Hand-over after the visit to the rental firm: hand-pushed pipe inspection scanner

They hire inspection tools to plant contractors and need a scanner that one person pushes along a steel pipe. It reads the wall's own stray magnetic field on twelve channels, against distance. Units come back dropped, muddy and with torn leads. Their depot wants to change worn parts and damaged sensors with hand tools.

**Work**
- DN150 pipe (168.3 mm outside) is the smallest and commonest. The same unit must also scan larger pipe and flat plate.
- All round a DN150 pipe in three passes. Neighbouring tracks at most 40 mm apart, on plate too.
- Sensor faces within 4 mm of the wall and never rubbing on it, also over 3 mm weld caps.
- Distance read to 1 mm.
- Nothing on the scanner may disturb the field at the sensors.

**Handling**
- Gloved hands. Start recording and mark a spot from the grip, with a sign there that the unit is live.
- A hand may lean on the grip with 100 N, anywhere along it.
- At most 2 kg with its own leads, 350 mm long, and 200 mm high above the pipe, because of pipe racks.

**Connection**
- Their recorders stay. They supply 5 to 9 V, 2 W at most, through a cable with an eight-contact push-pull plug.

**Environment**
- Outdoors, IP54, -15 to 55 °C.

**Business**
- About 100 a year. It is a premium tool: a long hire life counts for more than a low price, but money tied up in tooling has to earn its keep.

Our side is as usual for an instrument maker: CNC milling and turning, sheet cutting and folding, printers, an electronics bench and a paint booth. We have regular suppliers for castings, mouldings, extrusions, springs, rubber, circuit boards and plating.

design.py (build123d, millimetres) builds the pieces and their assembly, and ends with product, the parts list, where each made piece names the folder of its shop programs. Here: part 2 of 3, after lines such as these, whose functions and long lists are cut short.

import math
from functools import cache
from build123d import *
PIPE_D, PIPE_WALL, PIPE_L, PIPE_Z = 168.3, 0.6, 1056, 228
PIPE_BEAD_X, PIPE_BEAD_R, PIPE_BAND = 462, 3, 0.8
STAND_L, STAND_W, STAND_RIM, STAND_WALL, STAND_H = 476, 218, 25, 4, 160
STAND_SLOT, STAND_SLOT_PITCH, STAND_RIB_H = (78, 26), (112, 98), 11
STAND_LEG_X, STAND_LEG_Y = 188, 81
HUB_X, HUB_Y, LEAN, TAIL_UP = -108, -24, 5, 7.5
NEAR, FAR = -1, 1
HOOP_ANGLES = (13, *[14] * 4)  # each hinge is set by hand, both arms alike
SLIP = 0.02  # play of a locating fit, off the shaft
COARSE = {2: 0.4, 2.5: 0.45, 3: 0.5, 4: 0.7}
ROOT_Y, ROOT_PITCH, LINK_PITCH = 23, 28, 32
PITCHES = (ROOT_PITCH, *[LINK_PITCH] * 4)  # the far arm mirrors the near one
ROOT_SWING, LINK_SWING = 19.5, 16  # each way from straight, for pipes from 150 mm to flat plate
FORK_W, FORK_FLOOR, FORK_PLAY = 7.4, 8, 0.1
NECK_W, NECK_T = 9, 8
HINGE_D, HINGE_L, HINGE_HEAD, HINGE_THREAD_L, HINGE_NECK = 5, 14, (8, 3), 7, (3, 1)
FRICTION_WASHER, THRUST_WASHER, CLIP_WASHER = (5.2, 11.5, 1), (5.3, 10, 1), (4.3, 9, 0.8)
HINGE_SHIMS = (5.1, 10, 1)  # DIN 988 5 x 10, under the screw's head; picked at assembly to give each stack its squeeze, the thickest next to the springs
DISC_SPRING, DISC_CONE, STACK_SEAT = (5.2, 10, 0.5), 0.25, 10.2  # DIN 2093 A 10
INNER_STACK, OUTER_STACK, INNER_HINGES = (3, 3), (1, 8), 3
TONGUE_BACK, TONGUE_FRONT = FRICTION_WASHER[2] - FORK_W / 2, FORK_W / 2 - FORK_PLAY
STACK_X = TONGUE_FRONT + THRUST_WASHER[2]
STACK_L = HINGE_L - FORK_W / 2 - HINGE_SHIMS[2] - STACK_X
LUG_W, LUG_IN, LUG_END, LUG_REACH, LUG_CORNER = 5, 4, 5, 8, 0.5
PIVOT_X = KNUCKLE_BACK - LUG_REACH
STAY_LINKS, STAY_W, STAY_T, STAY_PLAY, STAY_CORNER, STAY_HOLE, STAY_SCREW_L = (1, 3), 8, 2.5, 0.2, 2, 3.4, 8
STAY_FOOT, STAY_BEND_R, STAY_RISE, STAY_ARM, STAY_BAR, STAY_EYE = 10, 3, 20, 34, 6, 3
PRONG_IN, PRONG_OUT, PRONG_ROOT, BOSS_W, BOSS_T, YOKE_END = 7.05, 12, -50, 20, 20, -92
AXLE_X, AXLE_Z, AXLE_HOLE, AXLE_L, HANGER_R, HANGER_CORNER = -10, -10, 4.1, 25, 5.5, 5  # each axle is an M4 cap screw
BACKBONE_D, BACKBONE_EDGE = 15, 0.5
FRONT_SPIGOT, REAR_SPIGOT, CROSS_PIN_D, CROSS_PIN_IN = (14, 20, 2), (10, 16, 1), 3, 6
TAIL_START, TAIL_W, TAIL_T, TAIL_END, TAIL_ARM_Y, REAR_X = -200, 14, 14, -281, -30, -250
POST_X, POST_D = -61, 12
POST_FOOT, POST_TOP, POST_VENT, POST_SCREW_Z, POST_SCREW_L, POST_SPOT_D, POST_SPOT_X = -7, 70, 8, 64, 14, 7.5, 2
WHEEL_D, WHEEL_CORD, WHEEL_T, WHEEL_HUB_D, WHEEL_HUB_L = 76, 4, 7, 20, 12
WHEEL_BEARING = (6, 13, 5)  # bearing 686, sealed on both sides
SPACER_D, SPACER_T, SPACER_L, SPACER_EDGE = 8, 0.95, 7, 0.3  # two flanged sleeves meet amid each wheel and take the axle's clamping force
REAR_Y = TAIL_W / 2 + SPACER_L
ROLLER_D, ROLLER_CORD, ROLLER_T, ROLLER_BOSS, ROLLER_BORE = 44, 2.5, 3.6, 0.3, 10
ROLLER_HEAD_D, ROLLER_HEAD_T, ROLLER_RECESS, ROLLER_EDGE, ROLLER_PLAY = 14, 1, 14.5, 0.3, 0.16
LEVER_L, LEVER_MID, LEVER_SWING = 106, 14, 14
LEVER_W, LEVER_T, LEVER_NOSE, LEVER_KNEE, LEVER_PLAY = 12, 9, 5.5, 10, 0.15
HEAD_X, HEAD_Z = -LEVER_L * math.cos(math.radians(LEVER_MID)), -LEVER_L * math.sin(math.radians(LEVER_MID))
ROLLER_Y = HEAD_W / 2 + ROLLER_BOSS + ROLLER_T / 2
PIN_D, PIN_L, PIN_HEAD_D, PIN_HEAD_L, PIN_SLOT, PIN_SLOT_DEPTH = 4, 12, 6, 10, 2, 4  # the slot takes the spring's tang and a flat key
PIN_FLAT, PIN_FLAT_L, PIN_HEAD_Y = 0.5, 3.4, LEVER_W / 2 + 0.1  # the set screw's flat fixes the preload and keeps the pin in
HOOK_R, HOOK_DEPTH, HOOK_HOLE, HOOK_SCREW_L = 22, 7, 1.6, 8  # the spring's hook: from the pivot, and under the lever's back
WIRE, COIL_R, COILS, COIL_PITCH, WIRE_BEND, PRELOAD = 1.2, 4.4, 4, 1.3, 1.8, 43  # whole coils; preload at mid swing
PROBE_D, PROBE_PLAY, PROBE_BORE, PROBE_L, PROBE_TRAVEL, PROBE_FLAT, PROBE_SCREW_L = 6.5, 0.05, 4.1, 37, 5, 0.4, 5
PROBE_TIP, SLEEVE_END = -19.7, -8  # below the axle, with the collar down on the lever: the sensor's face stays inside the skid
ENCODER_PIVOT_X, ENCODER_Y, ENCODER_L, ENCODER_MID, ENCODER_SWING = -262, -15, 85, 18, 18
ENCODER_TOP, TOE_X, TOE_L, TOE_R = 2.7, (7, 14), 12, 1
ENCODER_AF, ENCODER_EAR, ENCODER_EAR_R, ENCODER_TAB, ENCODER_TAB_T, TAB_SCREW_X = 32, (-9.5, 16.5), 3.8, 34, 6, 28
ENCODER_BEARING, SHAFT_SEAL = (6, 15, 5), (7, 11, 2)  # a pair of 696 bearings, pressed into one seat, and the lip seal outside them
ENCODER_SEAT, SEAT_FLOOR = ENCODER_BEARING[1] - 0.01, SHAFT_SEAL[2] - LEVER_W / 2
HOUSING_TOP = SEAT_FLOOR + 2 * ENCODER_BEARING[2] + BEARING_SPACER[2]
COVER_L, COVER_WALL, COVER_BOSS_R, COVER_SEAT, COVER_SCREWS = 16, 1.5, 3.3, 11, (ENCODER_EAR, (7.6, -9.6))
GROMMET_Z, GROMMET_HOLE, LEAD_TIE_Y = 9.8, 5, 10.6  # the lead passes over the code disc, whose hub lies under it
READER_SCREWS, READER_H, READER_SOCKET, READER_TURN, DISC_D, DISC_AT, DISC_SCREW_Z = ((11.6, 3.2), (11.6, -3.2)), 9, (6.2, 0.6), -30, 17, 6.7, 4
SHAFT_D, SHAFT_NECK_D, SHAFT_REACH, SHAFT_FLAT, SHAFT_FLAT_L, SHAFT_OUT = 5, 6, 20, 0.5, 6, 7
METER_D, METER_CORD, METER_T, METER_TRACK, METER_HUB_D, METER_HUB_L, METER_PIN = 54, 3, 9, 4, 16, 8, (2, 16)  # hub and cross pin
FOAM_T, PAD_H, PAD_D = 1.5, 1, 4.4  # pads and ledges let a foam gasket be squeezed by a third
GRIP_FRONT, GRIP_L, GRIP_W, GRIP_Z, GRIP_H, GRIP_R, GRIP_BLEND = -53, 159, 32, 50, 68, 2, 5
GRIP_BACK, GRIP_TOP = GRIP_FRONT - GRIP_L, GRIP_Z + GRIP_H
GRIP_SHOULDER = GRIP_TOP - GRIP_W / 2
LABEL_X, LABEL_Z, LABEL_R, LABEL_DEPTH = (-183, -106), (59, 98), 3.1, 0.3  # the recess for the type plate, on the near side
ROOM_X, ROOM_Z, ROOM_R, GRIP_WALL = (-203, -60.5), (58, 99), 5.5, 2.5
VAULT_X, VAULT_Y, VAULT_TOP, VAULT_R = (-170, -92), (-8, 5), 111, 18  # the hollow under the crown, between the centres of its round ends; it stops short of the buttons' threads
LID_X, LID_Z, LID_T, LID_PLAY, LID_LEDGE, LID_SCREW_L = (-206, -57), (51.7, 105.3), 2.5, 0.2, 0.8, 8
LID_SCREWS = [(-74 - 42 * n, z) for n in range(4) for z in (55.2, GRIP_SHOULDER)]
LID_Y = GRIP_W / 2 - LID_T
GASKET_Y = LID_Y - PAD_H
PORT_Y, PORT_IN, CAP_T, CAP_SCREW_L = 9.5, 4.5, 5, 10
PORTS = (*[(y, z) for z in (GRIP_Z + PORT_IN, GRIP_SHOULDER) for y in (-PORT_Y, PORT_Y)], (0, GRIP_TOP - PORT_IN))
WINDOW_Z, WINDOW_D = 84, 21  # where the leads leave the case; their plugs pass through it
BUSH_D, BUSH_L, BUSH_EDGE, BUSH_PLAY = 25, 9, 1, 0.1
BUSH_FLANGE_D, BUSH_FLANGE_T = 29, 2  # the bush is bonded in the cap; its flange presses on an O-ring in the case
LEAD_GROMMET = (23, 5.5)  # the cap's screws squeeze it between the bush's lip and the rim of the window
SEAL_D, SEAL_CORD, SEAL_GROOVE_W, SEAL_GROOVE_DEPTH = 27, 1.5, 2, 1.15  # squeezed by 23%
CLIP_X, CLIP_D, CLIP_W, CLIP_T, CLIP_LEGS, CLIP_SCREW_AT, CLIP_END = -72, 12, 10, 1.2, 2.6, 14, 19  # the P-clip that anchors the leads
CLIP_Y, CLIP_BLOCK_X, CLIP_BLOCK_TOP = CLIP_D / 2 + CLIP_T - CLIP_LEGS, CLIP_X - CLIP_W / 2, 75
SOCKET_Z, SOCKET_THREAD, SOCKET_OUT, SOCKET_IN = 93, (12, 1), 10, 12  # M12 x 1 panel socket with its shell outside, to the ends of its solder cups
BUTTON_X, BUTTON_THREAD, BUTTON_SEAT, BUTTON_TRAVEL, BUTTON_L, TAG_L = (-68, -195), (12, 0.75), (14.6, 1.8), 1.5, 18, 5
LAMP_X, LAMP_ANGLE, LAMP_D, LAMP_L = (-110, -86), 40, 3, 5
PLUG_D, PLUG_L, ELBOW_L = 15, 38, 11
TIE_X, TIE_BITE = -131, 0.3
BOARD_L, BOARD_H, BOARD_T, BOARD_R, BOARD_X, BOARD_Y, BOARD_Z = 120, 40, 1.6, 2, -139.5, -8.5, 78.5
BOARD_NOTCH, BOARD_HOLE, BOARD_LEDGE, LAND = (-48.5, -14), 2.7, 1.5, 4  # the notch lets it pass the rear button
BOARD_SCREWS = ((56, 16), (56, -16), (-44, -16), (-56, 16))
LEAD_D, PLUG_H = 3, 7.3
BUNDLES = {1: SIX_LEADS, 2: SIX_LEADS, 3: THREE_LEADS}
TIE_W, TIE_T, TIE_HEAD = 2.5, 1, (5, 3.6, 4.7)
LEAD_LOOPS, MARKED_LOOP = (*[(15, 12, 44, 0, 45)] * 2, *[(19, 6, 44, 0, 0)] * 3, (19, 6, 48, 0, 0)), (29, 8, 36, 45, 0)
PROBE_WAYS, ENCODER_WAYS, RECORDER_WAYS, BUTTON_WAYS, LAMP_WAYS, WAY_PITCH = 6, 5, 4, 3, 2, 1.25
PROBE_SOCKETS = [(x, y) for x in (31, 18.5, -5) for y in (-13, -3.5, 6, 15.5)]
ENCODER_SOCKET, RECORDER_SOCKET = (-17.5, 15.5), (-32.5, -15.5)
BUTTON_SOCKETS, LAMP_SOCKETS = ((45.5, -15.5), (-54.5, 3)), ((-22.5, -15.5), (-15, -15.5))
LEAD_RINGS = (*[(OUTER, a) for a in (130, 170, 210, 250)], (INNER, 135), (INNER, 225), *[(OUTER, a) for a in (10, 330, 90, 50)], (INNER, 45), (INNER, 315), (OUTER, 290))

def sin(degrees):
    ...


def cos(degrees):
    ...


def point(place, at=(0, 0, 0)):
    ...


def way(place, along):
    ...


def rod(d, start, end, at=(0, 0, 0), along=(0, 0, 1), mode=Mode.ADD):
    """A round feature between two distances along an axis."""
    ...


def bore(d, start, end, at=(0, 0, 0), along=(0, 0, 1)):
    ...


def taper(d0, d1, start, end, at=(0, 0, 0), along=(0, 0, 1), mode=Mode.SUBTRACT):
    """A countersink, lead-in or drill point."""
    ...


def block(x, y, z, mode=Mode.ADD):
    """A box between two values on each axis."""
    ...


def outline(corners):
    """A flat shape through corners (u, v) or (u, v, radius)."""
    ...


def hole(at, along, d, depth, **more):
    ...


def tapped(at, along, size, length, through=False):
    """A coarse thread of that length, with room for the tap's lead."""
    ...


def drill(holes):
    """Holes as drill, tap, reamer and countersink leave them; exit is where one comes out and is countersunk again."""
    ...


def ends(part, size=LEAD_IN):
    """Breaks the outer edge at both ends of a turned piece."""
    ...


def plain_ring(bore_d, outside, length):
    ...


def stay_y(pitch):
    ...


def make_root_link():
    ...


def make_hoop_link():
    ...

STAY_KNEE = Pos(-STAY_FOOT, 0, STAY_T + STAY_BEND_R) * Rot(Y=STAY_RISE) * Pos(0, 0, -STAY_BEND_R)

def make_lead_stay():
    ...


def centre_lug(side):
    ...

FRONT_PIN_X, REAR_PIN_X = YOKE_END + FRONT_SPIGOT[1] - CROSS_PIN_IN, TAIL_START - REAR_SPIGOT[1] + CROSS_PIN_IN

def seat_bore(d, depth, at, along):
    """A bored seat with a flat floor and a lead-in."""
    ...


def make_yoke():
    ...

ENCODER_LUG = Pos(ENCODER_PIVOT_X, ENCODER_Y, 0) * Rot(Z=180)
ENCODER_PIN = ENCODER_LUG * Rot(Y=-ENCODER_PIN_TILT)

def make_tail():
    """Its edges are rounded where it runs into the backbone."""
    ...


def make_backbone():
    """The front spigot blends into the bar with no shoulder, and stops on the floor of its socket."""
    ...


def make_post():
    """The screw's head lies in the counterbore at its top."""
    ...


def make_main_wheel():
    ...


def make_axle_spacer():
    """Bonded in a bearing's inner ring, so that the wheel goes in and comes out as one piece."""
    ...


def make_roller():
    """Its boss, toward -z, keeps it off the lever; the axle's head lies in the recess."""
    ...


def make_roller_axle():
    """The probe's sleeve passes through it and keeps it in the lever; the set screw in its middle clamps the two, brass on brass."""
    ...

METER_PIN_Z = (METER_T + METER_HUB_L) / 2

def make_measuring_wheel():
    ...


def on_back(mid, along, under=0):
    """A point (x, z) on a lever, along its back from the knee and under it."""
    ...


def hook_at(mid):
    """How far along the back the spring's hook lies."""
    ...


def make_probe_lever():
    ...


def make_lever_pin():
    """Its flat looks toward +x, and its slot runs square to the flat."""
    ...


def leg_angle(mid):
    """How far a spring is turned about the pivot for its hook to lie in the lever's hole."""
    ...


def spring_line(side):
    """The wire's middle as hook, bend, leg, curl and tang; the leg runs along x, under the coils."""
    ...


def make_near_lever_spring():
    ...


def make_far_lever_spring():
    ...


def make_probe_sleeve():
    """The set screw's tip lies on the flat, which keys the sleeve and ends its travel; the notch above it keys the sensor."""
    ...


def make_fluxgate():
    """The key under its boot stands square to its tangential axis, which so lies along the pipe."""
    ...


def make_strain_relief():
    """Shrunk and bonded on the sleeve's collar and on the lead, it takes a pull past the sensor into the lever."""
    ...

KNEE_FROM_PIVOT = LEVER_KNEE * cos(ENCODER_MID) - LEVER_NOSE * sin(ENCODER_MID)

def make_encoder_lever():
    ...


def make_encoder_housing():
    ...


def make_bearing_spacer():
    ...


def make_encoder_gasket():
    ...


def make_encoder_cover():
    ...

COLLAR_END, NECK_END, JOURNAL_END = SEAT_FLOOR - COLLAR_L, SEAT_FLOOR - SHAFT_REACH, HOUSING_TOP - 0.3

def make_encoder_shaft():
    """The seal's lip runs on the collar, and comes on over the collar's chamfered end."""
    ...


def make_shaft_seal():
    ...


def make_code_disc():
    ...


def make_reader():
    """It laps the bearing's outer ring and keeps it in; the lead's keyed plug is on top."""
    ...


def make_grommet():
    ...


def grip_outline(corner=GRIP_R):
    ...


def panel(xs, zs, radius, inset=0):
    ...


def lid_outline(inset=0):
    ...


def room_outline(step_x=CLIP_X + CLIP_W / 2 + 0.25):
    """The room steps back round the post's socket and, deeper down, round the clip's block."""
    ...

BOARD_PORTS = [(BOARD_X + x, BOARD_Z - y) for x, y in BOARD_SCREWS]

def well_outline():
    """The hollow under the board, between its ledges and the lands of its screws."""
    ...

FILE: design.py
def case_pockets():
    """Each hollow of the far side, with the y of its floor."""
    return {"the lid's recess": (lid_outline(), LID_Y), "the gasket's seat": (lid_outline(LID_LEDGE), GASKET_Y), "the room, down to the clip's block": (room_outline(), CLIP_Y),
            "the room, down to the board": (room_outline(CLIP_BLOCK_X), BOARD_Y), "the well under the board": (well_outline(), GRIP_WALL - GRIP_W / 2)}


def label_outline():
    return panel(LABEL_X, LABEL_Z, LABEL_R)


def lamp_axis(x):
    return (x, -GRIP_W / 2 * sin(LAMP_ANGLE), GRIP_SHOULDER + GRIP_W / 2 * cos(LAMP_ANGLE)), (0, sin(LAMP_ANGLE), -cos(LAMP_ANGLE))


def case_holes():
    inward, back = (0, -1, 0), (-1, 0, 0)
    return [*[tapped((x, GASKET_Y, z), inward, 2.5, 5.2) for x, z in LID_SCREWS], *[tapped((x, BOARD_Y, z), inward, 2.5, 5.1) for x, z in BOARD_PORTS],
            tapped((CLIP_X, CLIP_Y, WINDOW_Z - CLIP_SCREW_AT), inward, 4, 7.7), *[tapped((GRIP_FRONT, y, z), back, 3, 5.8) for y, z in PORTS],
            hole((GRIP_FRONT, 0, POST_SCREW_Z), back, POST_SPOT_D, GRIP_FRONT - POST_X), *[hole(*lamp_axis(x), LAMP_D, LAMP_L + 2) for x in LAMP_X]]


POST_THREAD = tapped((POST_X - POST_D / 2 + 0.5, 0, POST_SCREW_Z), (-1, 0, 0), 4, POST_SCREW_L - POST_SPOT_X - POST_D / 2 + 1.6)
WINDOW_DEPTH = GRIP_FRONT - ROOM_X[1] + ROOM_R
BUTTON_THREAD_END, SOCKET_WALL = GRIP_TOP - BUTTON_SEAT[1] - 14.5, ROOM_X[0] - GRIP_BACK
SOCKET_DEPTH = SOCKET_WALL + 3


def make_grip_case():
    seat_d, seat_depth = BUTTON_SEAT
    with BuildPart() as case:
        extrude(Plane.YZ.offset(GRIP_BACK) * grip_outline(corner=0), GRIP_L, dir=(1, 0, 0))
        fillet(case.faces().sort_by(Axis.X)[0].edges(), GRIP_BLEND)
        extrude(Plane.YZ.offset(GRIP_BACK) * grip_outline(), GRIP_L, dir=(1, 0, 0), mode=Mode.INTERSECT)
        extrude(Plane.XZ.offset(GRIP_W / 2) * label_outline(), LABEL_DEPTH, dir=(0, 1, 0), mode=Mode.SUBTRACT)
        for shape, floor in case_pockets().values():
            extrude(Plane.XZ.offset(-floor) * shape, GRIP_W, dir=(0, 1, 0), mode=Mode.SUBTRACT)
        with BuildSketch(Plane.XZ.offset(-VAULT_Y[1])):
            with Locations((sum(VAULT_X) / 2, VAULT_TOP - VAULT_R)):
                SlotCenterToCenter(VAULT_X[1] - VAULT_X[0], 2 * VAULT_R)
        extrude(amount=VAULT_Y[1] - VAULT_Y[0], mode=Mode.SUBTRACT)
        seat_bore(POST_D, POST_TOP - GRIP_Z, (POST_X, 0, GRIP_Z), (0, 0, 1))
        bore(WINDOW_D, 0, WINDOW_DEPTH, (GRIP_FRONT, 0, WINDOW_Z), (-1, 0, 0))
        with BuildSketch(Plane((GRIP_FRONT, 0, WINDOW_Z), z_dir=(-1, 0, 0))):
            Circle(SEAL_D / 2)
            Circle(SEAL_D / 2 - SEAL_GROOVE_W, mode=Mode.SUBTRACT)
        extrude(amount=SEAL_GROOVE_DEPTH, mode=Mode.SUBTRACT)
        bore(SOCKET_THREAD[0], 0, SOCKET_DEPTH, (GRIP_BACK, 0, SOCKET_Z), (1, 0, 0))
        for x in BUTTON_X:
            bore(seat_d, GRIP_TOP - seat_depth, GRIP_TOP + 1, (x, 0, 0))
            bore(BUTTON_THREAD[0], BUTTON_THREAD_END, GRIP_TOP, (x, 0, 0))
            bore(BUTTON_THREAD[0] - BUTTON_THREAD[1], ROOM_Z[1] - ROOM_R, GRIP_TOP, (x, 0, 0))
        drill([*case_holes(), POST_THREAD])
    return case.part


# Lid and gasket lie on z = 0, outside up; their x is the grip's, and their y the grip's z downward
LID_HOLES = [hole((x, -z, LID_T), (0, 0, -1), 2.8, LID_T + 1, countersink=5.7) for x, z in LID_SCREWS]


def lid_blank():
    return Rot(X=180) * lid_outline(LID_PLAY)


def make_grip_lid():
    with BuildPart() as lid:
        extrude(lid_blank(), LID_T, dir=(0, 0, 1))
        drill(LID_HOLES)
    return lid.part


def make_lid_gasket():
    with BuildPart() as gasket:
        extrude(Rot(X=180) * lid_outline(LID_LEDGE + 0.1), FOAM_T, dir=(0, 0, 1))
        extrude(Rot(X=180) * room_outline(), FOAM_T, dir=(0, 0, 1), mode=Mode.SUBTRACT)
        for x, z in LID_SCREWS:
            bore(2.7, 0, FOAM_T, (x, -z, 0))
    return gasket.part


CAP_HOLES = [hole((y, z, CAP_T), (0, 0, -1), 3.4, CAP_T + 1, countersink=6.8) for y, z in PORTS]


def make_front_cap():
    """It lies on z = 0 to CAP_T, its outside up; x and y are the grip's y and z."""
    with BuildPart() as cap:
        extrude(grip_outline(), CAP_T, dir=(0, 0, 1))
        bore(BUSH_FLANGE_D, 0, BUSH_FLANGE_T, (0, WINDOW_Z, 0))
        bore(BUSH_D, 0, CAP_T, (0, WINDOW_Z, 0))
        drill(CAP_HOLES)
    return cap.part


def lead_places(draw=1):
    return [(draw * r * cos(a), draw * r * sin(a)) for r, a in LEAD_RINGS]


def make_lead_bush():
    """Its flange's sealing face lies on z = 0."""
    with BuildPart() as bush:
        rod(BUSH_FLANGE_D - BUSH_PLAY, 0, BUSH_FLANGE_T)
        rod(BUSH_D - BUSH_PLAY, 0, BUSH_L)
        chamfer(bush.edges().sort_by(Axis.Z)[-1], BUSH_EDGE)
        bore(WINDOW_D, 0, BUSH_L)
        bore(LEAD_GROMMET[0], 0, LEAD_GROMMET[1])
    return bush.part


def make_lead_grommet():
    """As it sits squeezed in the bush: the slit from each hole to the rim is shut."""
    with BuildPart() as grommet:
        with BuildSketch():
            Circle(LEAD_GROMMET[0] / 2)
            with Locations(*lead_places()):
                Circle(LEAD_D / 2, mode=Mode.SUBTRACT)
        extrude(amount=LEAD_GROMMET[1])
    return grommet.part


def board_outline():
    (x, y), half_l, half_h = BOARD_NOTCH, BOARD_L / 2, BOARD_H / 2
    return outline([(*corner, BOARD_R) for corner in ((half_l, -half_h), (half_l, half_h), (-half_l, half_h), (-half_l, y), (x, y), (x, -half_h))])


def make_signal_board():
    with BuildPart() as board:
        extrude(board_outline(), BOARD_T)
        for at in BOARD_SCREWS:
            bore(BOARD_HOLE, 0, BOARD_T, (*at, 0))
    return board.part


# Bought parts


def board_plug(ways):
    """A JST GH socket with its keyed, latching plug."""
    half = (WAY_PITCH * (ways - 1) + 4.5) / 2
    with BuildPart() as plug:
        block((-half, half), (-2.1, 2.1), (0, 4))
        block((1 - half, half - 1), (-1.6, 1.6), (4, PLUG_H))
        block((-1, 1), (1.6, 2.6), (4.5, PLUG_H))
    return plug.part


def make_socket():
    with BuildPart() as socket:
        rod(PLUG_D + 1, 0, 2)
        rod(PLUG_D - 1, 0, SOCKET_OUT)
        rod(SOCKET_THREAD[0], -SOCKET_WALL, 0)
        rod(7, -SOCKET_IN, 0)
        bore(9, 2, SOCKET_OUT)
    return socket.part


def make_plug():
    with BuildPart() as plug:
        rod(PLUG_D, SOCKET_OUT, PLUG_L - 5)
        ends(plug, 0.8)
        rod(PLUG_D - 2, PLUG_L - 5, PLUG_L)
        rod(9, 2, SOCKET_OUT)
        bore(9, PLUG_L - 4, PLUG_L)
    return plug.part


def make_plug_elbow():
    with BuildPart() as elbow:
        rod(PLUG_D - 1, PLUG_L, PLUG_L + ELBOW_L + 3)
        fillet(elbow.edges().sort_by(Axis.Z)[-1], 4)
        rod(9, PLUG_L - 4, PLUG_L)
        taper(10, 6.5, 0, 22, (0, 0, PLUG_L + ELBOW_L - 4), (0, -1, 0), Mode.ADD)
    return elbow.part


def make_button_body():
    with BuildPart() as body:
        rod(14, 0, 1.5)
        chamfer(body.edges().sort_by(Axis.Z)[-1], 0.8)
        rod(BUTTON_THREAD[0], -12, 0)
        rod(10, -BUTTON_L, 0)
        for y in (-2.5, 2.5):
            block((-1.1, 1.1), (y - 0.25, y + 0.25), (-BUTTON_L - TAG_L, -BUTTON_L))
        bore(9.2, -1.1 - BUTTON_TRAVEL, 2)
    return body.part


def make_button():
    with BuildPart() as button:
        rod(9, -1, 1.8)
        fillet(button.edges().sort_by(Axis.Z)[-1], 0.25)
    return button.part


def make_lamp():
    with BuildPart() as lamp:
        rod(LAMP_D + 0.8, 0, 0.8)
        fillet(lamp.edges().sort_by(Axis.Z)[-1], 0.7)
        rod(LAMP_D - 0.1, -LAMP_L, 0)
    return lamp.part


def make_grip_tie():
    """Round the grip and under the backbone."""
    def loop(t):
        half, r = GRIP_W / 2 + t, BACKBONE_D / 2 + t
        with BuildSketch() as section:
            with BuildLine():
                Polyline((half, GRIP_SHOULDER), (half, GRIP_Z - t / 8), (r * cos(10), -r * sin(10)))
                ThreePointArc((r * cos(10), -r * sin(10)), (0, -r), (-r * cos(10), -r * sin(10)))
                Polyline((-r * cos(10), -r * sin(10)), (-half, GRIP_Z - t / 8), (-half, GRIP_SHOULDER))
                ThreePointArc((-half, GRIP_SHOULDER), (0, GRIP_TOP + t), (half, GRIP_SHOULDER))
            make_face()
        return section.sketch

    with BuildPart() as tie:
        extrude(Plane.YZ * loop(1.3), 2.4, both=True)
        block((-4.2, 4.2), (-GRIP_W / 2 - 6, -GRIP_W / 2), (GRIP_Z + 22, GRIP_Z + 31))
        fillet(tie.faces().sort_by(Axis.Y)[0].edges(), 1.2)
        extrude(Plane.YZ * loop(0), 5, both=True, mode=Mode.SUBTRACT)
    return tie.part


def tie_r(ring_r):
    """A tie is drawn tight round leads whose middles lie on that radius; it bites into their jackets."""
    return ring_r + LEAD_D / 2 - TIE_BITE


def small_tie(loop, r):
    """The strap round a loop, with its head at y = r."""
    long, high, wide = TIE_HEAD
    with BuildPart() as tie:
        with BuildSketch():
            offset(loop, TIE_T)
        extrude(amount=TIE_W / 2, both=True)
        block((-long / 2, long / 2), (r, r + high), (-wide / 2, wide / 2))
        fillet(tie.faces().sort_by(Axis.Y)[-1].edges(), 0.5)
        extrude(loop, wide, both=True, mode=Mode.SUBTRACT)
    return tie.part


def make_encoder_lead_tie():
    with BuildSketch() as loop:
        Circle(tie_r(0))
    return small_tie(loop.sketch, tie_r(0))


def make_bundle_tie(ring_r):
    """Round the leads, through the eye of the stay under them and round its end."""
    r, half = tie_r(ring_r), STAY_BAR / 2
    under = r + STAY_T
    leaves = math.degrees(math.acos(r / math.hypot(half, under)) - math.atan2(under, half))
    x, y = r * cos(leaves), r * sin(leaves)
    with BuildSketch() as loop:
        with BuildLine():
            Polyline((-x, y), (-half, -under), (half, -under), (x, y))
            ThreePointArc((x, y), (0, r), (-x, y))
        make_face()
    return small_tie(loop.sketch, r)


def make_p_clip():
    """Its straight leg lies on z = 0, and the leads run along y."""
    r, bend = (CLIP_D + CLIP_T) / 2, 1 + CLIP_T / 2
    middle, leg = r + CLIP_T / 2, CLIP_LEGS - CLIP_T / 2
    fall = math.degrees(math.asin((middle - leg - bend) / (r + bend)))
    knee = (r + bend) * cos(fall)
    with BuildPart() as clip:
        with BuildLine(Plane.XZ) as path:
            Line((CLIP_END, CLIP_T / 2), (0, CLIP_T / 2))
            CenterArc((0, middle), r, -90, -270 - fall)
            CenterArc((knee, leg + bend), bend, 180 - fall, 90 + fall)
            Line((knee, leg), (CLIP_END, leg))
        with BuildSketch(Plane((CLIP_END, 0, CLIP_T / 2), x_dir=(0, 1, 0), z_dir=(-1, 0, 0))):
            Rectangle(CLIP_W, CLIP_T)
        sweep(path=path.line)
        bore(4.4, -1, 5, (CLIP_SCREW_AT, 0, 0))
        fillet(clip.edges().filter_by(Axis.Z).group_by(Axis.X)[-1], 0.4 * CLIP_W)
    return clip.part


def make_lead_marker():
    with BuildPart() as marker:
        block((-3, 3), (-3, 3), (-3.5, 3.5))
        fillet(marker.edges().filter_by(Axis.Z), 1.2)
        bore(LEAD_D, -4, 4)
    return marker.part


def make_o_ring(d, cord):
    with BuildPart() as ring:
        Torus((d - cord) / 2, cord / 2)
    return ring.part


def bearing_ring(size, inner):
    d, outside, width = size
    split = d + 0.315 * (outside - d)
    with BuildPart() as ring:
        rod(split if inner else outside, 0, width)
        if not inner:
            ends(ring, 0.3)
        bore(d if inner else split + 0.1, -width, width)
    return ring.part


def make_spring_pin(d, length):
    """Slotted, to ISO 8752, as it sits in its hole."""
    with BuildPart() as pin:
        rod(d, -length, 0)
        chamfer(pin.edges().filter_by(GeomType.CIRCLE), d / 5, d / 10)
        bore(0.6 * d, -length, 0)
        block((-0.06 * d, 0.06 * d), (-d, 0), (-length, 0), Mode.SUBTRACT)
    return pin.part


def make_disc_springs(nested, packs):
    bore_d, outside, thickness = DISC_SPRING
    pack_l = STACK_L / packs
    with BuildPart() as stack:
        rod(outside - 2 * thickness, 0, STACK_L)
        for n in range(packs):
            foot = n * pack_l + n % 2 * (pack_l - nested * thickness)
            rod(outside, foot, foot + nested * thickness)
        bore(bore_d, 0, STACK_L)
    return stack.part


def hex_socket(af, top, depth):
    extrude(Plane.XY.offset(top) * Face(Wire.make_polygon([(af / 2 / cos(30) * cos(a), af / 2 / cos(30) * sin(a), 0) for a in range(0, 360, 60)])), depth, dir=(0, 0, -1), mode=Mode.SUBTRACT)


def make_cap_screw(d, length):
    head, key = {2: (3.8, 1.5), 2.5: (4.5, 2), 4: (7, 3)}[d]
    with BuildPart() as screw:
        rod(head, 0, d)
        rod(d, -length, 0)
        ends(screw, d / 10)
        hex_socket(key, d, 0.55 * d)
    return screw.part


def make_hinge_screw():
    """The end of its shoulder lies on z = 0."""
    (head_d, head_l), (neck_d, neck_l) = HINGE_HEAD, HINGE_NECK
    with BuildPart() as screw:
        rod(head_d, HINGE_L, HINGE_L + head_l)
        rod(HINGE_D - SLIP, 0, HINGE_L)
        rod(neck_d, -neck_l, 0)
        rod(4, -HINGE_THREAD_L, -neck_l)
        ends(screw)
        hex_socket(2.5, HINGE_L + head_l, 2)
    return screw.part


def make_button_screw(length):
    with BuildPart() as screw:
        with BuildSketch(Plane.XZ):
            with BuildLine():
                Polyline((1.3, 1.65), (0, 1.65), (0, -length), (1.15, -length), (1.5, 0.35 - length), (1.5, 0), (2.85, 0), (2.85, 0.25))
                RadiusArc((2.85, 0.25), (1.3, 1.65), -3.2)
            make_face()
        revolve(axis=Axis.Z)
        hex_socket(2, 1.65, 1)
    return screw.part


def make_countersunk_screw(d, length):
    with BuildPart() as screw:
        rod(d, -length, 0)
        chamfer(screw.edges().sort_by(Axis.Z)[0], d / 10)
        taper(d, 2.24 * d, -0.62 * d, 0, mode=Mode.ADD)
        hex_socket(d - 1, 0, 0.44 * d)
    return screw.part


def make_set_screw(length):
    with BuildPart() as screw:
        rod(3, -length, 0)
        chamfer(screw.edges().sort_by(Axis.Z)[0], 0.36)
        hex_socket(1.5, 0, 0.39 * length)
    return screw.part


# The display: pipe and stand


def make_pipe():
    r, half = PIPE_D / 2, PIPE_L / 2
    with BuildPart() as pipe:
        rod(PIPE_D, -half, half)
        for way in (1, -1):
            rod(PIPE_D + 2 * PIPE_BAND, PIPE_BEAD_X, half, along=(0, 0, way))
        ends(pipe, 1)
        with Locations((0, 0, PIPE_BEAD_X), (0, 0, -PIPE_BEAD_X)):
            Torus(r + 0.5, PIPE_BEAD_R)
        bore(PIPE_D - 2 * PIPE_WALL, -half, half)
    return pipe.part


def make_stand():
    with BuildPart() as stand:
        with BuildSketch():
            RectangleRounded(STAND_L, STAND_W, 8)
        extrude(amount=STAND_RIM)
        with BuildSketch(Plane.XY.offset(STAND_WALL)):
            RectangleRounded(STAND_L - 2 * STAND_WALL, STAND_W - 2 * STAND_WALL, 5)
        extrude(amount=STAND_RIM, mode=Mode.SUBTRACT)
        with BuildSketch():
            for x in (-135, -90, -24, 24, 90, 135):
                with Locations((x, 0)):
                    Rectangle(2.5, STAND_W - 2)
            for y in (-49, -20, 20, 49):
                with Locations((0, y)):
                    Rectangle(2 * STAND_LEG_X, 2.5)
            Circle(11)
        extrude(amount=STAND_RIB_H)
        for grow, mode in ((6, Mode.ADD), (0, Mode.SUBTRACT)):
            with BuildSketch():
                with GridLocations(*STAND_SLOT_PITCH, 3, 2):
                    RectangleRounded(STAND_SLOT[0] + grow, STAND_SLOT[1] + grow, 8 + grow / 2)
            extrude(amount=STAND_RIB_H + 4, mode=mode)
        for x in (STAND_LEG_X, -STAND_LEG_X):
            for y in (STAND_LEG_Y, -STAND_LEG_Y):
                for z, size in ((STAND_WALL, (72, 48)), (STAND_H / 2, (44, 42)), (STAND_H, (30, 38))):
                    with BuildSketch(Plane.XY.offset(z)):
                        with Locations((x, y)):
                            RectangleRounded(*size, 4)
                loft()
            block((x - 3, x + 3), (-STAND_LEG_Y, STAND_LEG_Y), (STAND_WALL, STAND_H))
        bore(PIPE_D, -STAND_L, STAND_L, (0, 0, PIPE_Z), (1, 0, 0))
    return stand.part


# Where everything stands. Wheels and levers settle on the pipe.

TO_Y = {FAR: Rot(X=-90), NEAR: Rot(X=90)}  # turns a piece's z toward that side
TO_X = {1: Rot(Y=90), -1: Rot(Y=-90)}


def gap(place, d, cord=0):
    """How far a ring about the z of that place stands off the pipe."""
    (_, y, z), (_, uy, uz), (_, vy, vz), r = point(place), way(place, (1, 0, 0)), way(place, (0, 1, 0)), (d - cord) / 2
    return min(math.hypot(y + r * (uy * cos(a) + vy * sin(a)), z - PIPE_Z + r * (uz * cos(a) + vz * sin(a))) for a in range(360)) - (PIPE_D + cord) / 2


def settle(gap_at, clear, deep):
    """The value, between one that is clear and one that is too deep, at which the gap closes."""
    for _ in range(22):
        middle = (clear + deep) / 2
        clear, deep = (middle, deep) if gap_at(middle) > 0 else (clear, middle)
    return clear


@cache
def hub_z():
    return settle(lambda z: gap(Pos(HUB_X, HUB_Y, z) * Rot(X=LEAN) * TO_Y[FAR], WHEEL_D, WHEEL_CORD), PIPE_Z + PIPE_D, PIPE_Z + PIPE_D / 2)


def frame(lean=LEAN, tail_up=TAIL_UP):
    return Pos(HUB_X, HUB_Y, hub_z()) * Rot(X=lean) * Rot(Y=tail_up) * Pos(-AXLE_X, 0, -AXLE_Z)


def to_work():
    """The axis and the angle, about the front hub, by which a hand sets the scanner square on the pipe with both wheels down."""
    square = math.degrees(math.atan2(-HUB_Y, hub_z() - PIPE_Z))
    tail_up = settle(lambda a: gap(frame(square, a) * Pos(REAR_X, REAR_Y, 0) * TO_Y[FAR], WHEEL_D, WHEEL_CORD), TAIL_UP, -TAIL_UP)
    turn = frame(square, tail_up) * frame().inverse()
    x, y, z = (way(turn, axis) for axis in ((1, 0, 0), (0, 1, 0), (0, 0, 1)))
    about = Vector(y[2] - z[1], z[0] - x[2], x[1] - y[0]) / 2
    return [round(v, 6) for v in about.normalized()], math.degrees(math.asin(about.length))


@cache
def knuckle(side, k):
    return link_place(side, k) * Pos(0, side * PITCHES[k - 1], 0) if k else frame() * Pos(0, side * ROOT_Y, 0)


def link_place(side, k):
    return knuckle(side, k - 1) * Rot(X=-side * HOOP_ANGLES[k - 1])


def lug(side, k):
    return knuckle(side, k) * Pos(PIVOT_X, -side * LUG_IN, 0) if k else frame() * centre_lug(side)


def stay(side, k):
    return link_place(side, k) * Pos(0, side * stay_y(PITCHES[k - 1]), NECK_T / 2)


def bundle(side, k):
    """The middle of the bundle of leads over link k; it runs along y."""
    return stay(side, k) * STAY_KNEE * Pos(STAY_BAR / 2 - STAY_ARM, 0, tie_r(BUNDLES[k][0]))


def roller_on(side):
    return Pos(HEAD_X, -side * ROLLER_Y, HEAD_Z) * TO_Y[-side]


@cache
def lever_turn(side, k):
    return settle(lambda a: gap(lug(side, k) * Rot(Y=a) * roller_on(side), ROLLER_D, ROLLER_CORD), LEVER_SWING, -LEVER_SWING)


def lever(side, k):
    return lug(side, k) * Rot(Y=lever_turn(side, k))


def probe(side, k):
    """Its flat looks toward the roller, so the far arm's tangential axes point backward and the controller turns their sign."""
    return lever(side, k) * Pos(HEAD_X, 0, HEAD_Z + PROBE_TIP) * Rot(Z=90 * side)


def spring_on(mid):
    return Rot(Y=leg_angle(mid))


def pin_on(side):
    """The pin is wound up until its flat lies under the set screw."""
    return Plane((0, side * PIN_HEAD_Y, 0), x_dir=(0, 0, 1), z_dir=(0, side, 0)).location


def screw_on_back(mid, along, lift=0):
    x, z = on_back(mid, along, -lift)
    return Pos(x, 0, z) * Rot(Y=-mid)


HOUSING_ON_LEVER = Rot(Y=-ENCODER_MID) * Pos(-ENCODER_L, 0, 0) * Rot(Z=180) * Rot(X=90)
METER_ON_HOUSING = Pos(0, 0, NECK_END - METER_T / 2) * Rot(X=180)


@cache
def encoder_turn():
    def tyres(a):
        wheel = frame() * ENCODER_LUG * Rot(Y=a) * HOUSING_ON_LEVER * METER_ON_HOUSING
        return min(gap(wheel * Pos(0, 0, z), METER_D, METER_CORD) for z in (METER_TRACK / 2, -METER_TRACK / 2))

    return settle(tyres, ENCODER_SWING, -ENCODER_SWING)


if __name__ == "__main__":
    F = frame()
    STATIONS = [(side, k) for side in (NEAR, FAR) for k in range(len(PITCHES) + 1)]
    HINGES = [(side, k) for side, k in STATIONS if k]
    STIFF, LIGHT = [s for s in HINGES if s[1] <= INNER_HINGES], [s for s in HINGES if s[1] > INNER_HINGES]
    FRONT_HUB, REAR_HUB = F * Pos(AXLE_X, 0, AXLE_Z) * TO_Y[FAR], F * Pos(REAR_X, REAR_Y, 0) * TO_Y[FAR]
    ENCODER_LEVER = F * ENCODER_LUG * Rot(Y=encoder_turn())
    HOUSING = ENCODER_LEVER * HOUSING_ON_LEVER
    METER, HOUSING_FACE = HOUSING * METER_ON_HOUSING, HOUSING * Pos(0, 0, HOUSING_TOP)

    # Every sprung lever: the place of its pin in the lug, its own place, its mid angle and the side of its spring
    SPRUNG = [*[(lug(*s), lever(*s), LEVER_MID, s[0]) for s in STATIONS], (F * ENCODER_PIN, ENCODER_LEVER, ENCODER_MID, FAR)]
    FRONT_CAP = F * Plane.YZ.offset(GRIP_FRONT).location
    BUSH, COVER = FRONT_CAP * Pos(0, WINDOW_Z, 0), HOUSING_FACE * Pos(0, 0, PAD_H)
    SOCKET = F * Pos(GRIP_BACK, 0, SOCKET_Z) * Rot(Z=180) * Plane.YZ.location
    CLIP = F * Plane((CLIP_X, CLIP_Y + CLIP_LEGS, WINDOW_Z), x_dir=(0, 0, -1), z_dir=(0, -1, 0)).location
    CLIP_EYE = CLIP * Pos(CLIP_SCREW_AT, 0, 0) * Rot(X=180)
    BOARD, LID = F * Pos(BOARD_X, BOARD_Y, BOARD_Z) * TO_Y[FAR], F * Pos(0, LID_Y, 0) * TO_Y[FAR]
    BUTTONS = [F * Pos(x, 0, GRIP_TOP - BUTTON_SEAT[1]) for x in BUTTON_X]
    LAMPS = [F * Pos(*lamp_axis(x)[0]) * Rot(X=LAMP_ANGLE) for x in LAMP_X]
    WHEEL_RINGS = [hub * Pos(0, 0, z) for hub in (FRONT_HUB, REAR_HUB) for z in (-WHEEL_HUB_L / 2, WHEEL_HUB_L / 2 - WHEEL_BEARING[2])]
    ENCODER_RINGS = [HOUSING * Pos(0, 0, z) for z in (SEAT_FLOOR, HOUSING_TOP - ENCODER_BEARING[2])]
    STAYS = [(side, k) for side in (NEAR, FAR) for k in STAY_LINKS]

    def on_hinge(side, k, x):
        return knuckle(side, k - 1) * Pos(x, 0, 0) * TO_X[1]

    def lead_loop(side, k):
        """Where each lead passes over its lever, on its way back to the probe."""
        x, y, z, rise, turn = MARKED_LOOP if (side, k) == (NEAR, 5) else LEAD_LOOPS[k]
        return lever(side, k) * Pos(HEAD_X + x, side * y, HEAD_Z + z) * Rot(Z=side * turn) * Rot(Y=rise)

    def link_copy(side, k):
        return link_place(side, k) * Rot(X=0 if side == FAR else 180)

    root_link, hoop_link, probe_lever, lever_pin = make_root_link(), make_hoop_link(), make_probe_lever(), make_lever_pin()
    near_spring, far_spring, roller, roller_axle = make_near_lever_spring(), make_far_lever_spring(), make_roller(), make_roller_axle()
    probe_sleeve, fluxgate, main_wheel, axle_spacer = make_probe_sleeve(), make_fluxgate(), make_main_wheel(), make_axle_spacer()
    wheel_tyre, roller_tyre, meter_tyre = make_o_ring(WHEEL_D, WHEEL_CORD), make_o_ring(ROLLER_D, ROLLER_CORD), make_o_ring(METER_D, METER_CORD)
    wheel_inner, wheel_outer = bearing_ring(WHEEL_BEARING, True), bearing_ring(WHEEL_BEARING, False)
    encoder_inner, encoder_outer = bearing_ring(ENCODER_BEARING, True), bearing_ring(ENCODER_BEARING, False)
    hinge_screw, inner_springs, outer_springs = make_hinge_screw(), make_disc_springs(*INNER_STACK), make_disc_springs(*OUTER_STACK)
    friction_washer, thrust_washer, lead_stay, stay_screw = plain_ring(*FRICTION_WASHER), plain_ring(*THRUST_WASHER), make_lead_stay(), make_button_screw(STAY_SCREW_L)
    hinge_shims = plain_ring(*HINGE_SHIMS)
    hook_screw, axle, strain_relief = make_button_screw(HOOK_SCREW_L), make_cap_screw(4, AXLE_L), make_strain_relief()
    cover_screw, reader_screw, set_screw, probe_screw = make_cap_screw(2.5, 16), make_cap_screw(2, 12), make_set_screw(4), make_set_screw(PROBE_SCREW_L)
    cap_screw, lid_screw, post_screw, board_screw = make_countersunk_screw(3, CAP_SCREW_L), make_countersunk_screw(2.5, LID_SCREW_L), make_cap_screw(4, POST_SCREW_L), make_cap_screw(2.5, 6)
    button_body, button, lamp = make_button_body(), make_button(), make_lamp()
    bundle_tie, outer_tie = (make_bundle_tie(BUNDLES[k][0]) for k in STAY_LINKS)
    probe_plug, button_plug, lamp_plug, boss_pin = board_plug(PROBE_WAYS), board_plug(BUTTON_WAYS), board_plug(LAMP_WAYS), make_spring_pin(CROSS_PIN_D, BOSS_T)

    assembly = Compound(children=[
        Location() * make_stand(),  # Display stand-1
        Pos(0, 0, PIPE_Z) * TO_X[1] * make_pipe(),  # Display pipe-1
        F * make_yoke(),  # Yoke-1
        F * Pos(TAIL_START, 0, 0) * TO_X[1] * make_backbone(),  # Backbone-1
        F * make_tail(),  # Tail-1
        F * Pos(POST_X, 0, 0) * make_post(),  # Post-1
        F * Pos(FRONT_PIN_X, 0, BOSS_T / 2) * Rot(Z=90) * boss_pin,  # Backbone pin-1
        F * Pos(REAR_PIN_X, 0, TAIL_T / 2) * Rot(Z=90) * make_spring_pin(CROSS_PIN_D, TAIL_T),  # Tail pin-1
        F * Pos(POST_X, -BOSS_W / 2, 0) * TO_Y[NEAR] * boss_pin,  # Post pin-1
        *[hub * main_wheel for hub in (FRONT_HUB, REAR_HUB)],  # Main wheel
        *[hub * wheel_tyre for hub in (FRONT_HUB, REAR_HUB)],  # Main tyre
        *[place * wheel_inner for place in WHEEL_RINGS],  # Wheel bearing inner ring
        *[place * wheel_outer for place in WHEEL_RINGS],  # Wheel bearing outer ring
        *[hub * Rot(X=turn) * axle_spacer for hub in (FRONT_HUB, REAR_HUB) for turn in (180, 0)],  # Axle spacer
        FRONT_HUB * Rot(X=180) * Pos(0, 0, PRONG_OUT) * axle,  # Front axle, thread lock-1
        REAR_HUB * Pos(0, 0, SPACER_L) * axle,  # Rear axle, thread lock-1
        *[link_copy(side, k) * root_link for side, k in HINGES if k == 1],  # Root link
        *[link_copy(side, k) * hoop_link for side, k in HINGES if k > 1],  # Hoop link
        *[on_hinge(*s, -FORK_W / 2) * friction_washer for s in HINGES],  # Friction washer
        *[on_hinge(*s, TONGUE_FRONT) * thrust_washer for s in HINGES],  # Thrust washer
        *[on_hinge(*s, STACK_X + STACK_L) * hinge_shims for s in HINGES],  # Hinge shims
        *[on_hinge(*s, STACK_X) * inner_springs for s in STIFF],  # Hinge disc springs
        *[on_hinge(*s, STACK_X) * outer_springs for s in LIGHT],  # Outer hinge disc springs
        *[on_hinge(*s, -FORK_W / 2) * hinge_screw for s in HINGES],  # Hinge shoulder screw, thread lock
        *[stay(*s) * lead_stay for s in STAYS],  # Lead stay
        *[stay(*s) * Pos(0, 0, STAY_T) * stay_screw for s in STAYS],  # Stay screw, thread lock
        *[lever(*s) * probe_lever for s in STATIONS],  # Probe lever
        *[place * pin_on(side) * lever_pin for place, *_, side in SPRUNG],  # Lever pin
        *[place * Pos(0, 0, PIN_D / 2 - PIN_FLAT + 4) * set_screw for place, *_ in SPRUNG],  # Pin set screw
        *[place * spring_on(mid) * near_spring for _, place, mid, side in SPRUNG if side == NEAR],  # Near lever spring
        *[place * spring_on(mid) * far_spring for _, place, mid, side in SPRUNG if side == FAR],  # Far lever spring
        *[place * screw_on_back(mid, hook_at(mid), HOOK_SCREW_L - HOOK_DEPTH - HOOK_HOLE / 2 + WIRE) * hook_screw for _, place, mid, _ in SPRUNG],  # Hook screw
        *[lever(*s) * roller_on(s[0]) * roller for s in STATIONS],  # Roller
        *[lever(*s) * roller_on(s[0]) * roller_tyre for s in STATIONS],  # Roller tyre
        *[lever(*s) * roller_on(s[0]) * Pos(0, 0, ROLLER_T / 2 - ROLLER_HEAD_T) * roller_axle for s in STATIONS],  # Roller axle
        *[probe(*s) * probe_sleeve for s in STATIONS],  # Probe sleeve
        *[probe(*s) * fluxgate for s in STATIONS],  # Fluxgate
        *[probe(*s) * strain_relief for s in STATIONS],  # Strain relief
        *[probe(*s) * Pos(PROBE_FLAT - PROBE_D / 2 - PROBE_SCREW_L, 0, -PROBE_TIP) * TO_X[-1] * probe_screw for s in STATIONS],  # Probe set screw
        ENCODER_LEVER * make_encoder_lever(),  # Encoder lever-1
        HOUSING * make_encoder_housing(),  # Encoder housing-1
        ENCODER_LEVER * screw_on_back(ENCODER_MID, ENCODER_L - KNEE_FROM_PIVOT - TAB_SCREW_X) * make_button_screw(14),  # Housing screw, thread lock-1
        *[place * encoder_inner for place in ENCODER_RINGS],  # Encoder bearing inner ring
        *[place * encoder_outer for place in ENCODER_RINGS],  # Encoder bearing outer ring
        HOUSING * Pos(0, 0, SEAT_FLOOR + ENCODER_BEARING[2]) * make_bearing_spacer(),  # Bearing spacer-1
        HOUSING * make_encoder_shaft(),  # Encoder shaft-1
        HOUSING * Pos(0, 0, -LEVER_W / 2) * make_shaft_seal(),  # Shaft seal-1
        METER * make_measuring_wheel(),  # Measuring wheel-1
        *[METER * Pos(0, 0, z) * meter_tyre for z in (METER_TRACK / 2, -METER_TRACK / 2)],  # Measuring tyre
        HOUSING_FACE * make_code_disc(),  # Code disc-1
        METER * Pos(METER_PIN[1] / 2, 0, METER_PIN_Z) * TO_X[1] * make_spring_pin(*METER_PIN),  # Wheel pin-1
        HOUSING_FACE * Pos(SHAFT_D / 2 - SHAFT_FLAT + 3, 0, DISC_SCREW_Z) * TO_X[1] * make_set_screw(3),  # Disc set screw-1
        HOUSING_FACE * make_reader(),  # Encoder reader-1
        *[HOUSING_FACE * Pos(*at, READER_H) * reader_screw for at in READER_SCREWS],  # Reader screw
        HOUSING_FACE * make_encoder_gasket(),  # Encoder gasket-1
        COVER * make_encoder_cover(),  # Encoder cover-1
        *[COVER * Pos(*at, COVER_SEAT) * cover_screw for at in COVER_SCREWS],  # Cover screw
        COVER * Pos(0, ENCODER_AF / 2, GROMMET_Z) * TO_Y[FAR] * make_grommet(),  # Encoder grommet-1
        COVER * Pos(0, LEAD_TIE_Y, GROMMET_Z) * TO_Y[FAR] * Rot(Z=90) * make_encoder_lead_tie(),  # Encoder lead tie-1
        F * make_grip_case(),  # Grip case-1
        FRONT_CAP * make_front_cap(),  # Front cap-1
        *[FRONT_CAP * Pos(*at, CAP_T) * cap_screw for at in PORTS],  # Cap screw
        F * Pos(POST_X + POST_SPOT_X, 0, POST_SCREW_Z) * TO_X[1] * post_screw,  # Post screw, thread lock-1
        LID * Pos(0, 0, -PAD_H) * make_lid_gasket(),  # Lid gasket-1
        LID * make_grip_lid(),  # Grip lid-1
        *[LID * Pos(x, -z, LID_T) * lid_screw for x, z in LID_SCREWS],  # Lid screw
        BOARD * make_signal_board(),  # Signal board-1
        *[BOARD * Pos(*at, BOARD_T) * board_screw for at in BOARD_SCREWS],  # Board screw
        *[BOARD * Pos(*at, BOARD_T) * probe_plug for at in PROBE_SOCKETS],  # Six-way plug
        BOARD * Pos(*ENCODER_SOCKET, BOARD_T) * board_plug(ENCODER_WAYS),  # Five-way plug-1
        BOARD * Pos(*RECORDER_SOCKET, BOARD_T) * board_plug(RECORDER_WAYS),  # Four-way plug-1
        *[BOARD * Pos(*at, BOARD_T) * button_plug for at in BUTTON_SOCKETS],  # Three-way plug
        *[BOARD * Pos(*at, BOARD_T) * lamp_plug for at in LAMP_SOCKETS],  # Two-way plug
        *[place * button_body for place in BUTTONS],  # Button body
        *[place * button for place in BUTTONS],  # Button
        *[place * lamp for place in LAMPS],  # Lamp
        BUSH * make_lead_bush(),  # Lead bush-1
        BUSH * make_lead_grommet(),  # Lead grommet-1
        BUSH * Pos(0, 0, -SEAL_GROOVE_DEPTH / 2) * make_o_ring(SEAL_D, SEAL_CORD),  # Lead seal-1
        CLIP * make_p_clip(),  # Lead clip-1
        CLIP_EYE * plain_ring(*CLIP_WASHER),  # Clip washer-1
        CLIP_EYE * Pos(0, 0, CLIP_WASHER[2]) * make_cap_screw(4, 10),  # Clip screw, thread lock-1
        SOCKET * make_socket(),  # Recorder socket-1
        SOCKET * make_plug(),  # Recorder plug-1
        SOCKET * make_plug_elbow(),  # Plug elbow-1
        F * Pos(TIE_X, 0, 0) * make_grip_tie(),  # Grip tie-1
        *[bundle(side, STAY_LINKS[0]) * TO_Y[NEAR] * bundle_tie for side in (NEAR, FAR)],  # Bundle tie
        *[bundle(side, STAY_LINKS[1]) * TO_Y[NEAR] * outer_tie for side in (NEAR, FAR)],  # Outer bundle tie
        lead_loop(NEAR, 5) * TO_X[1] * make_lead_marker(),  # Lead marker-1
    ])

    def made(name, material, finish, *threads, **more):
        return {name: {"folder": name.split(",")[0].lower().replace(" ", "_"), "material": material, "finish": finish, **({"threads": [t for some in threads for t in some]} if threads else {}), **more}}

    def bought(name, what, material=None, finish=None, grams=None, **more):
        return {name: {"bought": what, **{k: v for k, v in (("material", material), ("finish", finish or material == STAINLESS and "stainless steel"), ("grams", grams)) if v}, **more}}

    def taps(holes):
        return [{"male": False, "d": h["tap"], "pitch": COARSE[h["tap"]], "from": h["at"], "to": [a + h["tap_depth"] * v for a, v in zip(h["at"], h["along"])]} for h in holes if "tap" in h]

    def thread(male, size, start, end):
        return [{"male": male, "d": size[0], "pitch": size[1], "from": list(start), "to": list(end)}]

    def copies(name, *numbers):
        return [f"{name}-{n}" for n in numbers]

    def put(what, place, along, travel):
        return {"put": what if isinstance(what, list) else [what], "from": way(place, along), "travel": travel}

    def group(name, *steps):
        return {"group": name, "steps": list(steps)}

    def hinge(name, on, place, along, **more):
        return {"name": name, "type": "hinge", "on": on, "moves": name, "at": point(place), "axis": way(place, along), **more}

    def body(kind, side, k):
        return "carriage" if kind == "link" and not k else f"{'near' if side == NEAR else 'far'} {kind} {k + (kind != 'link')}"

    def link_name(side, k):
        return "Yoke-1" if not k else f"Root link-{1 + (side == FAR)}" if k == 1 else f"Hoop link-{k - 1 + 4 * (side == FAR)}"

    def bearing(kind, n):
        return [f"{kind} bearing inner ring-{n}", f"{kind} bearing outer ring-{n}"]

    UP, DOWN, AHEAD, BACK = (0, 0, 1), (0, 0, -1), (1, 0, 0), (-1, 0, 0)
    SPRING_NAMES = [*copies("Near lever spring", *range(1, 7)), *copies("Far lever spring", *range(1, 8))]
    CAP_SCREWS = copies("Cap screw", *range(1, 6))
    LID_SCREW_NAMES, BOARD_SCREW_NAMES = copies("Lid screw", *range(1, 9)), copies("Board screw", 1, 2, 3, 4)
    PLUGS = [*copies("Six-way plug", *range(1, 13)), "Five-way plug-1", "Four-way plug-1", *copies("Three-way plug", 1, 2), *copies("Two-way plug", 1, 2)]
    (WORK_AXIS, WORK_TURN), SCAN, PIPE_GRAMS = to_work(), 480, 3000
    ENCODER_RANGE = [-ENCODER_SWING - encoder_turn(), ENCODER_MID - ENCODER_TOP - encoder_turn()]

    bodies = {
        "pipe": ["Display stand-1", "Display pipe-1"],
        "carriage": ["Yoke-1", "Backbone-1", "Tail-1", "Post-1", "Backbone pin-1", "Tail pin-1", "Post pin-1", *copies("Wheel bearing inner ring", 1, 2, 3, 4),
                     *copies("Axle spacer", 1, 2, 3, 4), "Front axle, thread lock-1", "Rear axle, thread lock-1", "Lever pin-13", "Pin set screw-13", "Grip case-1", "Front cap-1",
                     *CAP_SCREWS, "Post screw, thread lock-1", "Lid gasket-1", "Grip lid-1", *LID_SCREW_NAMES, "Signal board-1", *BOARD_SCREW_NAMES, *PLUGS, "Button body-1", "Button body-2",
                     "Lamp-1", "Lamp-2", "Lead bush-1", "Lead grommet-1", "Lead seal-1", "Lead clip-1", "Clip washer-1", "Clip screw, thread lock-1", "Recorder socket-1", "Recorder plug-1", "Plug elbow-1", "Grip tie-1"],
        "front wheel": ["Main wheel-1", "Main tyre-1", *copies("Wheel bearing outer ring", 1, 2)],
        "rear wheel": ["Main wheel-2", "Main tyre-2", *copies("Wheel bearing outer ring", 3, 4)],
        "encoder lever": ["Encoder lever-1", SPRING_NAMES[12], "Hook screw-13", "Encoder housing-1", "Housing screw, thread lock-1", *copies("Encoder bearing outer ring", 1, 2), "Shaft seal-1", "Encoder reader-1",
                          "Bearing spacer-1", *copies("Reader screw", 1, 2), "Encoder gasket-1", "Encoder cover-1", *copies("Cover screw", 1, 2), "Encoder grommet-1", "Encoder lead tie-1"],
        "measuring wheel": ["Encoder shaft-1", "Measuring wheel-1", *copies("Measuring tyre", 1, 2), "Code disc-1", "Wheel pin-1", "Disc set screw-1", *copies("Encoder bearing inner ring", 1, 2)],
        "record button": ["Button-1"],
        "mark button": ["Button-2"],
    }
    # The scanner only rests on the pipe: a hand squares it, presses its tail down and pushes it along.
    joints = [
        {"name": "travel", "type": "turn-slide", "on": "pipe", "moves": "carriage", "at": point(FRONT_HUB), "axis": [1, 0, 0], "about": WORK_AXIS,
         "range": {"slide": [0, SCAN], "turn": [0, WORK_TURN]}, "lifts_off": True, "holds_by": "hand"},
        hinge("front wheel", "carriage", FRONT_HUB, UP),
        hinge("rear wheel", "carriage", REAR_HUB, UP),
        hinge("encoder lever", "carriage", F * ENCODER_LUG, (0, 1, 0), range=ENCODER_RANGE),
        hinge("measuring wheel", "encoder lever", METER, UP),
        *[{"name": name, "type": "slide", "on": "carriage", "moves": name, "at": point(place), "axis": way(place, DOWN), "range": [0, BUTTON_TRAVEL]}
          for name, place in zip(("record button", "mark button"), BUTTONS)],
    ]
    joins = [
        *[[pin, piece, "press"] for pin, end in (("Backbone pin-1", "Yoke-1"), ("Tail pin-1", "Tail-1")) for piece in (end, "Backbone-1")],
        ["Post pin-1", "Yoke-1", "press"], ["Post pin-1", "Post-1", "press"],
        ["Wheel pin-1", "Measuring wheel-1", "press"], ["Wheel pin-1", "Encoder shaft-1", "press"], ["Shaft seal-1", "Encoder housing-1", "press"],
        ["Backbone-1", "Yoke-1", "glue"], ["Backbone-1", "Tail-1", "glue"], ["Post-1", "Yoke-1", "glue"],  # retaining compound, which also keeps water out of the seats
        *[[f"Axle spacer-{n}", f"Wheel bearing inner ring-{n}", "glue"] for n in (1, 2, 3, 4)],
        *[[f"Wheel bearing outer ring-{n}", f"Main wheel-{(n + 1) // 2}", "press"] for n in (1, 2, 3, 4)],
        *[[f"Encoder bearing outer ring-{n}", "Encoder housing-1", "press"] for n in (1, 2)],
        *[[plug, "Signal board-1", "solder"] for plug in PLUGS],
        *[[f"Lamp-{n}", "Grip case-1", "glue"] for n in (1, 2)],  # with sealant
        ["Lead bush-1", "Front cap-1", "glue"], ["Lead grommet-1", "Lead bush-1", "press"],
        ["Recorder plug-1", "Recorder socket-1", "snap"], ["Grip tie-1", "Grip case-1", "tie"], ["Display pipe-1", "Display stand-1", "rests"],
    ]
    stops = [{"joint": "encoder lever", "at": end, "between": pair} for end, pair in zip(ENCODER_RANGE, (["Encoder lever-1", "Tail-1"], ["Encoder housing-1", "Backbone-1"]))]
    followers, springs = [{"joint": "encoder lever", "between": ["Measuring tyre-1", "Display pipe-1"], "toward": -1}], []

    def hang(n, name):
        """Lever n goes over its lug, then its pin and spring; the pin is wound up until the set screw finds its flat."""
        at_lug, place, mid, side = SPRUNG[n - 1]
        return [put(name, place, UP, 70), put(f"Lever pin-{n}", place, (0, side, 0), 13), put(SPRING_NAMES[n - 1], place, (0, side, 0), 12),
                put(f"Hook screw-{n}", place * Rot(Y=-mid), UP, 8), put(f"Pin set screw-{n}", at_lug, UP, 6)]

    arms = []
    for n, (side, k) in enumerate(STATIONS, 1):
        on, arm, wheel, slider, turn = *(body(kind, side, k) for kind in ("link", "lever", "roller", "probe")), lever_turn(side, k)
        hub = lever(side, k) * roller_on(side)
        if k:
            h, swing, angle = HINGES.index((side, k)) + 1, ROOT_SWING if k == 1 else LINK_SWING, HOOP_ANGLES[k - 1]
            stack = f"Hinge disc springs-{STIFF.index((side, k)) + 1}" if k <= INNER_HINGES else f"Outer hinge disc springs-{LIGHT.index((side, k)) + 1}"
            lining, screw, on_screw = f"Friction washer-{h}", f"Hinge shoulder screw, thread lock-{h}", [f"Thrust washer-{h}", stack, f"Hinge shims-{h}"]
            bodies[on] = [link_name(side, k)]
            bodies[body("link", side, k - 1)] += [lining, *on_screw, screw]
            squared = {"after": {"travel.turn": WORK_TURN}} if k == 1 else {}  # an arm closes fully once the scanner stands square on the pipe
            joints.append(hinge(on, body("link", side, k - 1), knuckle(side, k - 1), (-side, 0, 0), range=[-swing - angle, swing - angle], holds_by=[lining, link_name(side, k)], **squared))
            stops += [{"joint": on, "at": end - angle, "between": [link_name(side, k), link_name(side, k - 1)]} for end in (-swing, swing)]
            arms += [put(lining, knuckle(side, k - 1), (0, side, 0), 14), put(link_name(side, k), link_place(side, k), (0, side, 0), 20),
                     *[put(name, F, AHEAD, 8) for name in on_screw], put(screw, F, AHEAD, 24)]
        bodies[on] += [f"Lever pin-{n}", f"Pin set screw-{n}"]
        bodies[arm] = [f"Probe lever-{n}", SPRING_NAMES[n - 1], f"Hook screw-{n}", f"Roller axle-{n}", f"Probe set screw-{n}"]
        bodies[wheel], bodies[slider] = [f"Roller-{n}", f"Roller tyre-{n}"], [f"Probe sleeve-{n}", f"Fluxgate-{n}", f"Strain relief-{n}"]
        joints += [hinge(arm, on, lug(side, k), (0, 1, 0), range=[-LEVER_SWING - turn, LEVER_SWING - turn]), hinge(wheel, arm, hub, (0, 0, -side)),
                   {"name": slider, "type": "slide", "on": arm, "moves": slider, "at": point(probe(side, k)), "axis": way(probe(side, k), UP),
                    "range": [0, PROBE_TRAVEL], "holds_by": [f"Probe set screw-{n}", f"Probe sleeve-{n}"]}]
        stops += [{"joint": arm, "at": end, "between": [f"Probe lever-{n}", link_name(side, k)]} for end in (-LEVER_SWING - turn, LEVER_SWING - turn)]
        joins += [[f"{name}-{n}", f"Probe sleeve-{n}", "glue"] for name in ("Fluxgate", "Strain relief")]
        followers.append({"joint": arm, "between": [f"Roller tyre-{n}", "Display pipe-1"], "toward": -1})
        arms += [group(arm, {"put": [f"Probe lever-{n}"]}, group(wheel, {"put": [f"Roller-{n}"]}, put(f"Roller tyre-{n}", hub, UP, 6)), put(f"@{wheel}", hub, UP, 8),
                       put(f"Roller axle-{n}", hub, UP, 15),
                       group(slider, {"put": [f"Probe sleeve-{n}"]}, put(f"Fluxgate-{n}", probe(side, k), UP, 40), put(f"Strain relief-{n}", probe(side, k), UP, 12)),
                       put(f"@{slider}", probe(side, k), UP, 35), put(f"Probe set screw-{n}", hub, UP, 8)), *hang(n, f"@{arm}")]
    for (_, place, mid, side), name, (on, arm) in zip(SPRUNG, SPRING_NAMES, [*[(body("link", *s), body("lever", *s)) for s in STATIONS], ("carriage", "encoder lever")]):
        line = spring_line(side)
        springs.append({"copy": name, "from": [on, point(place * spring_on(mid), line[-1][-1])], "to": [arm, point(place * spring_on(mid), line[0][0])]})

    TIES = [f"{name}-{n}" for n in (1, 2) for name in ("Bundle tie", "Outer bundle tie")]
    for n, (s, tie) in enumerate(zip(STAYS, TIES), 1):
        bodies[body("link", *s)] += [f"Lead stay-{n}", f"Stay screw, thread lock-{n}", tie]
        joins.append([tie, f"Lead stay-{n}", "tie"])
        arms += [put(f"Lead stay-{n}", stay(*s), UP, 10), put(f"Stay screw, thread lock-{n}", stay(*s), UP, 10)]
    bodies[body("lever", NEAR, 5)].append("Lead marker-1")
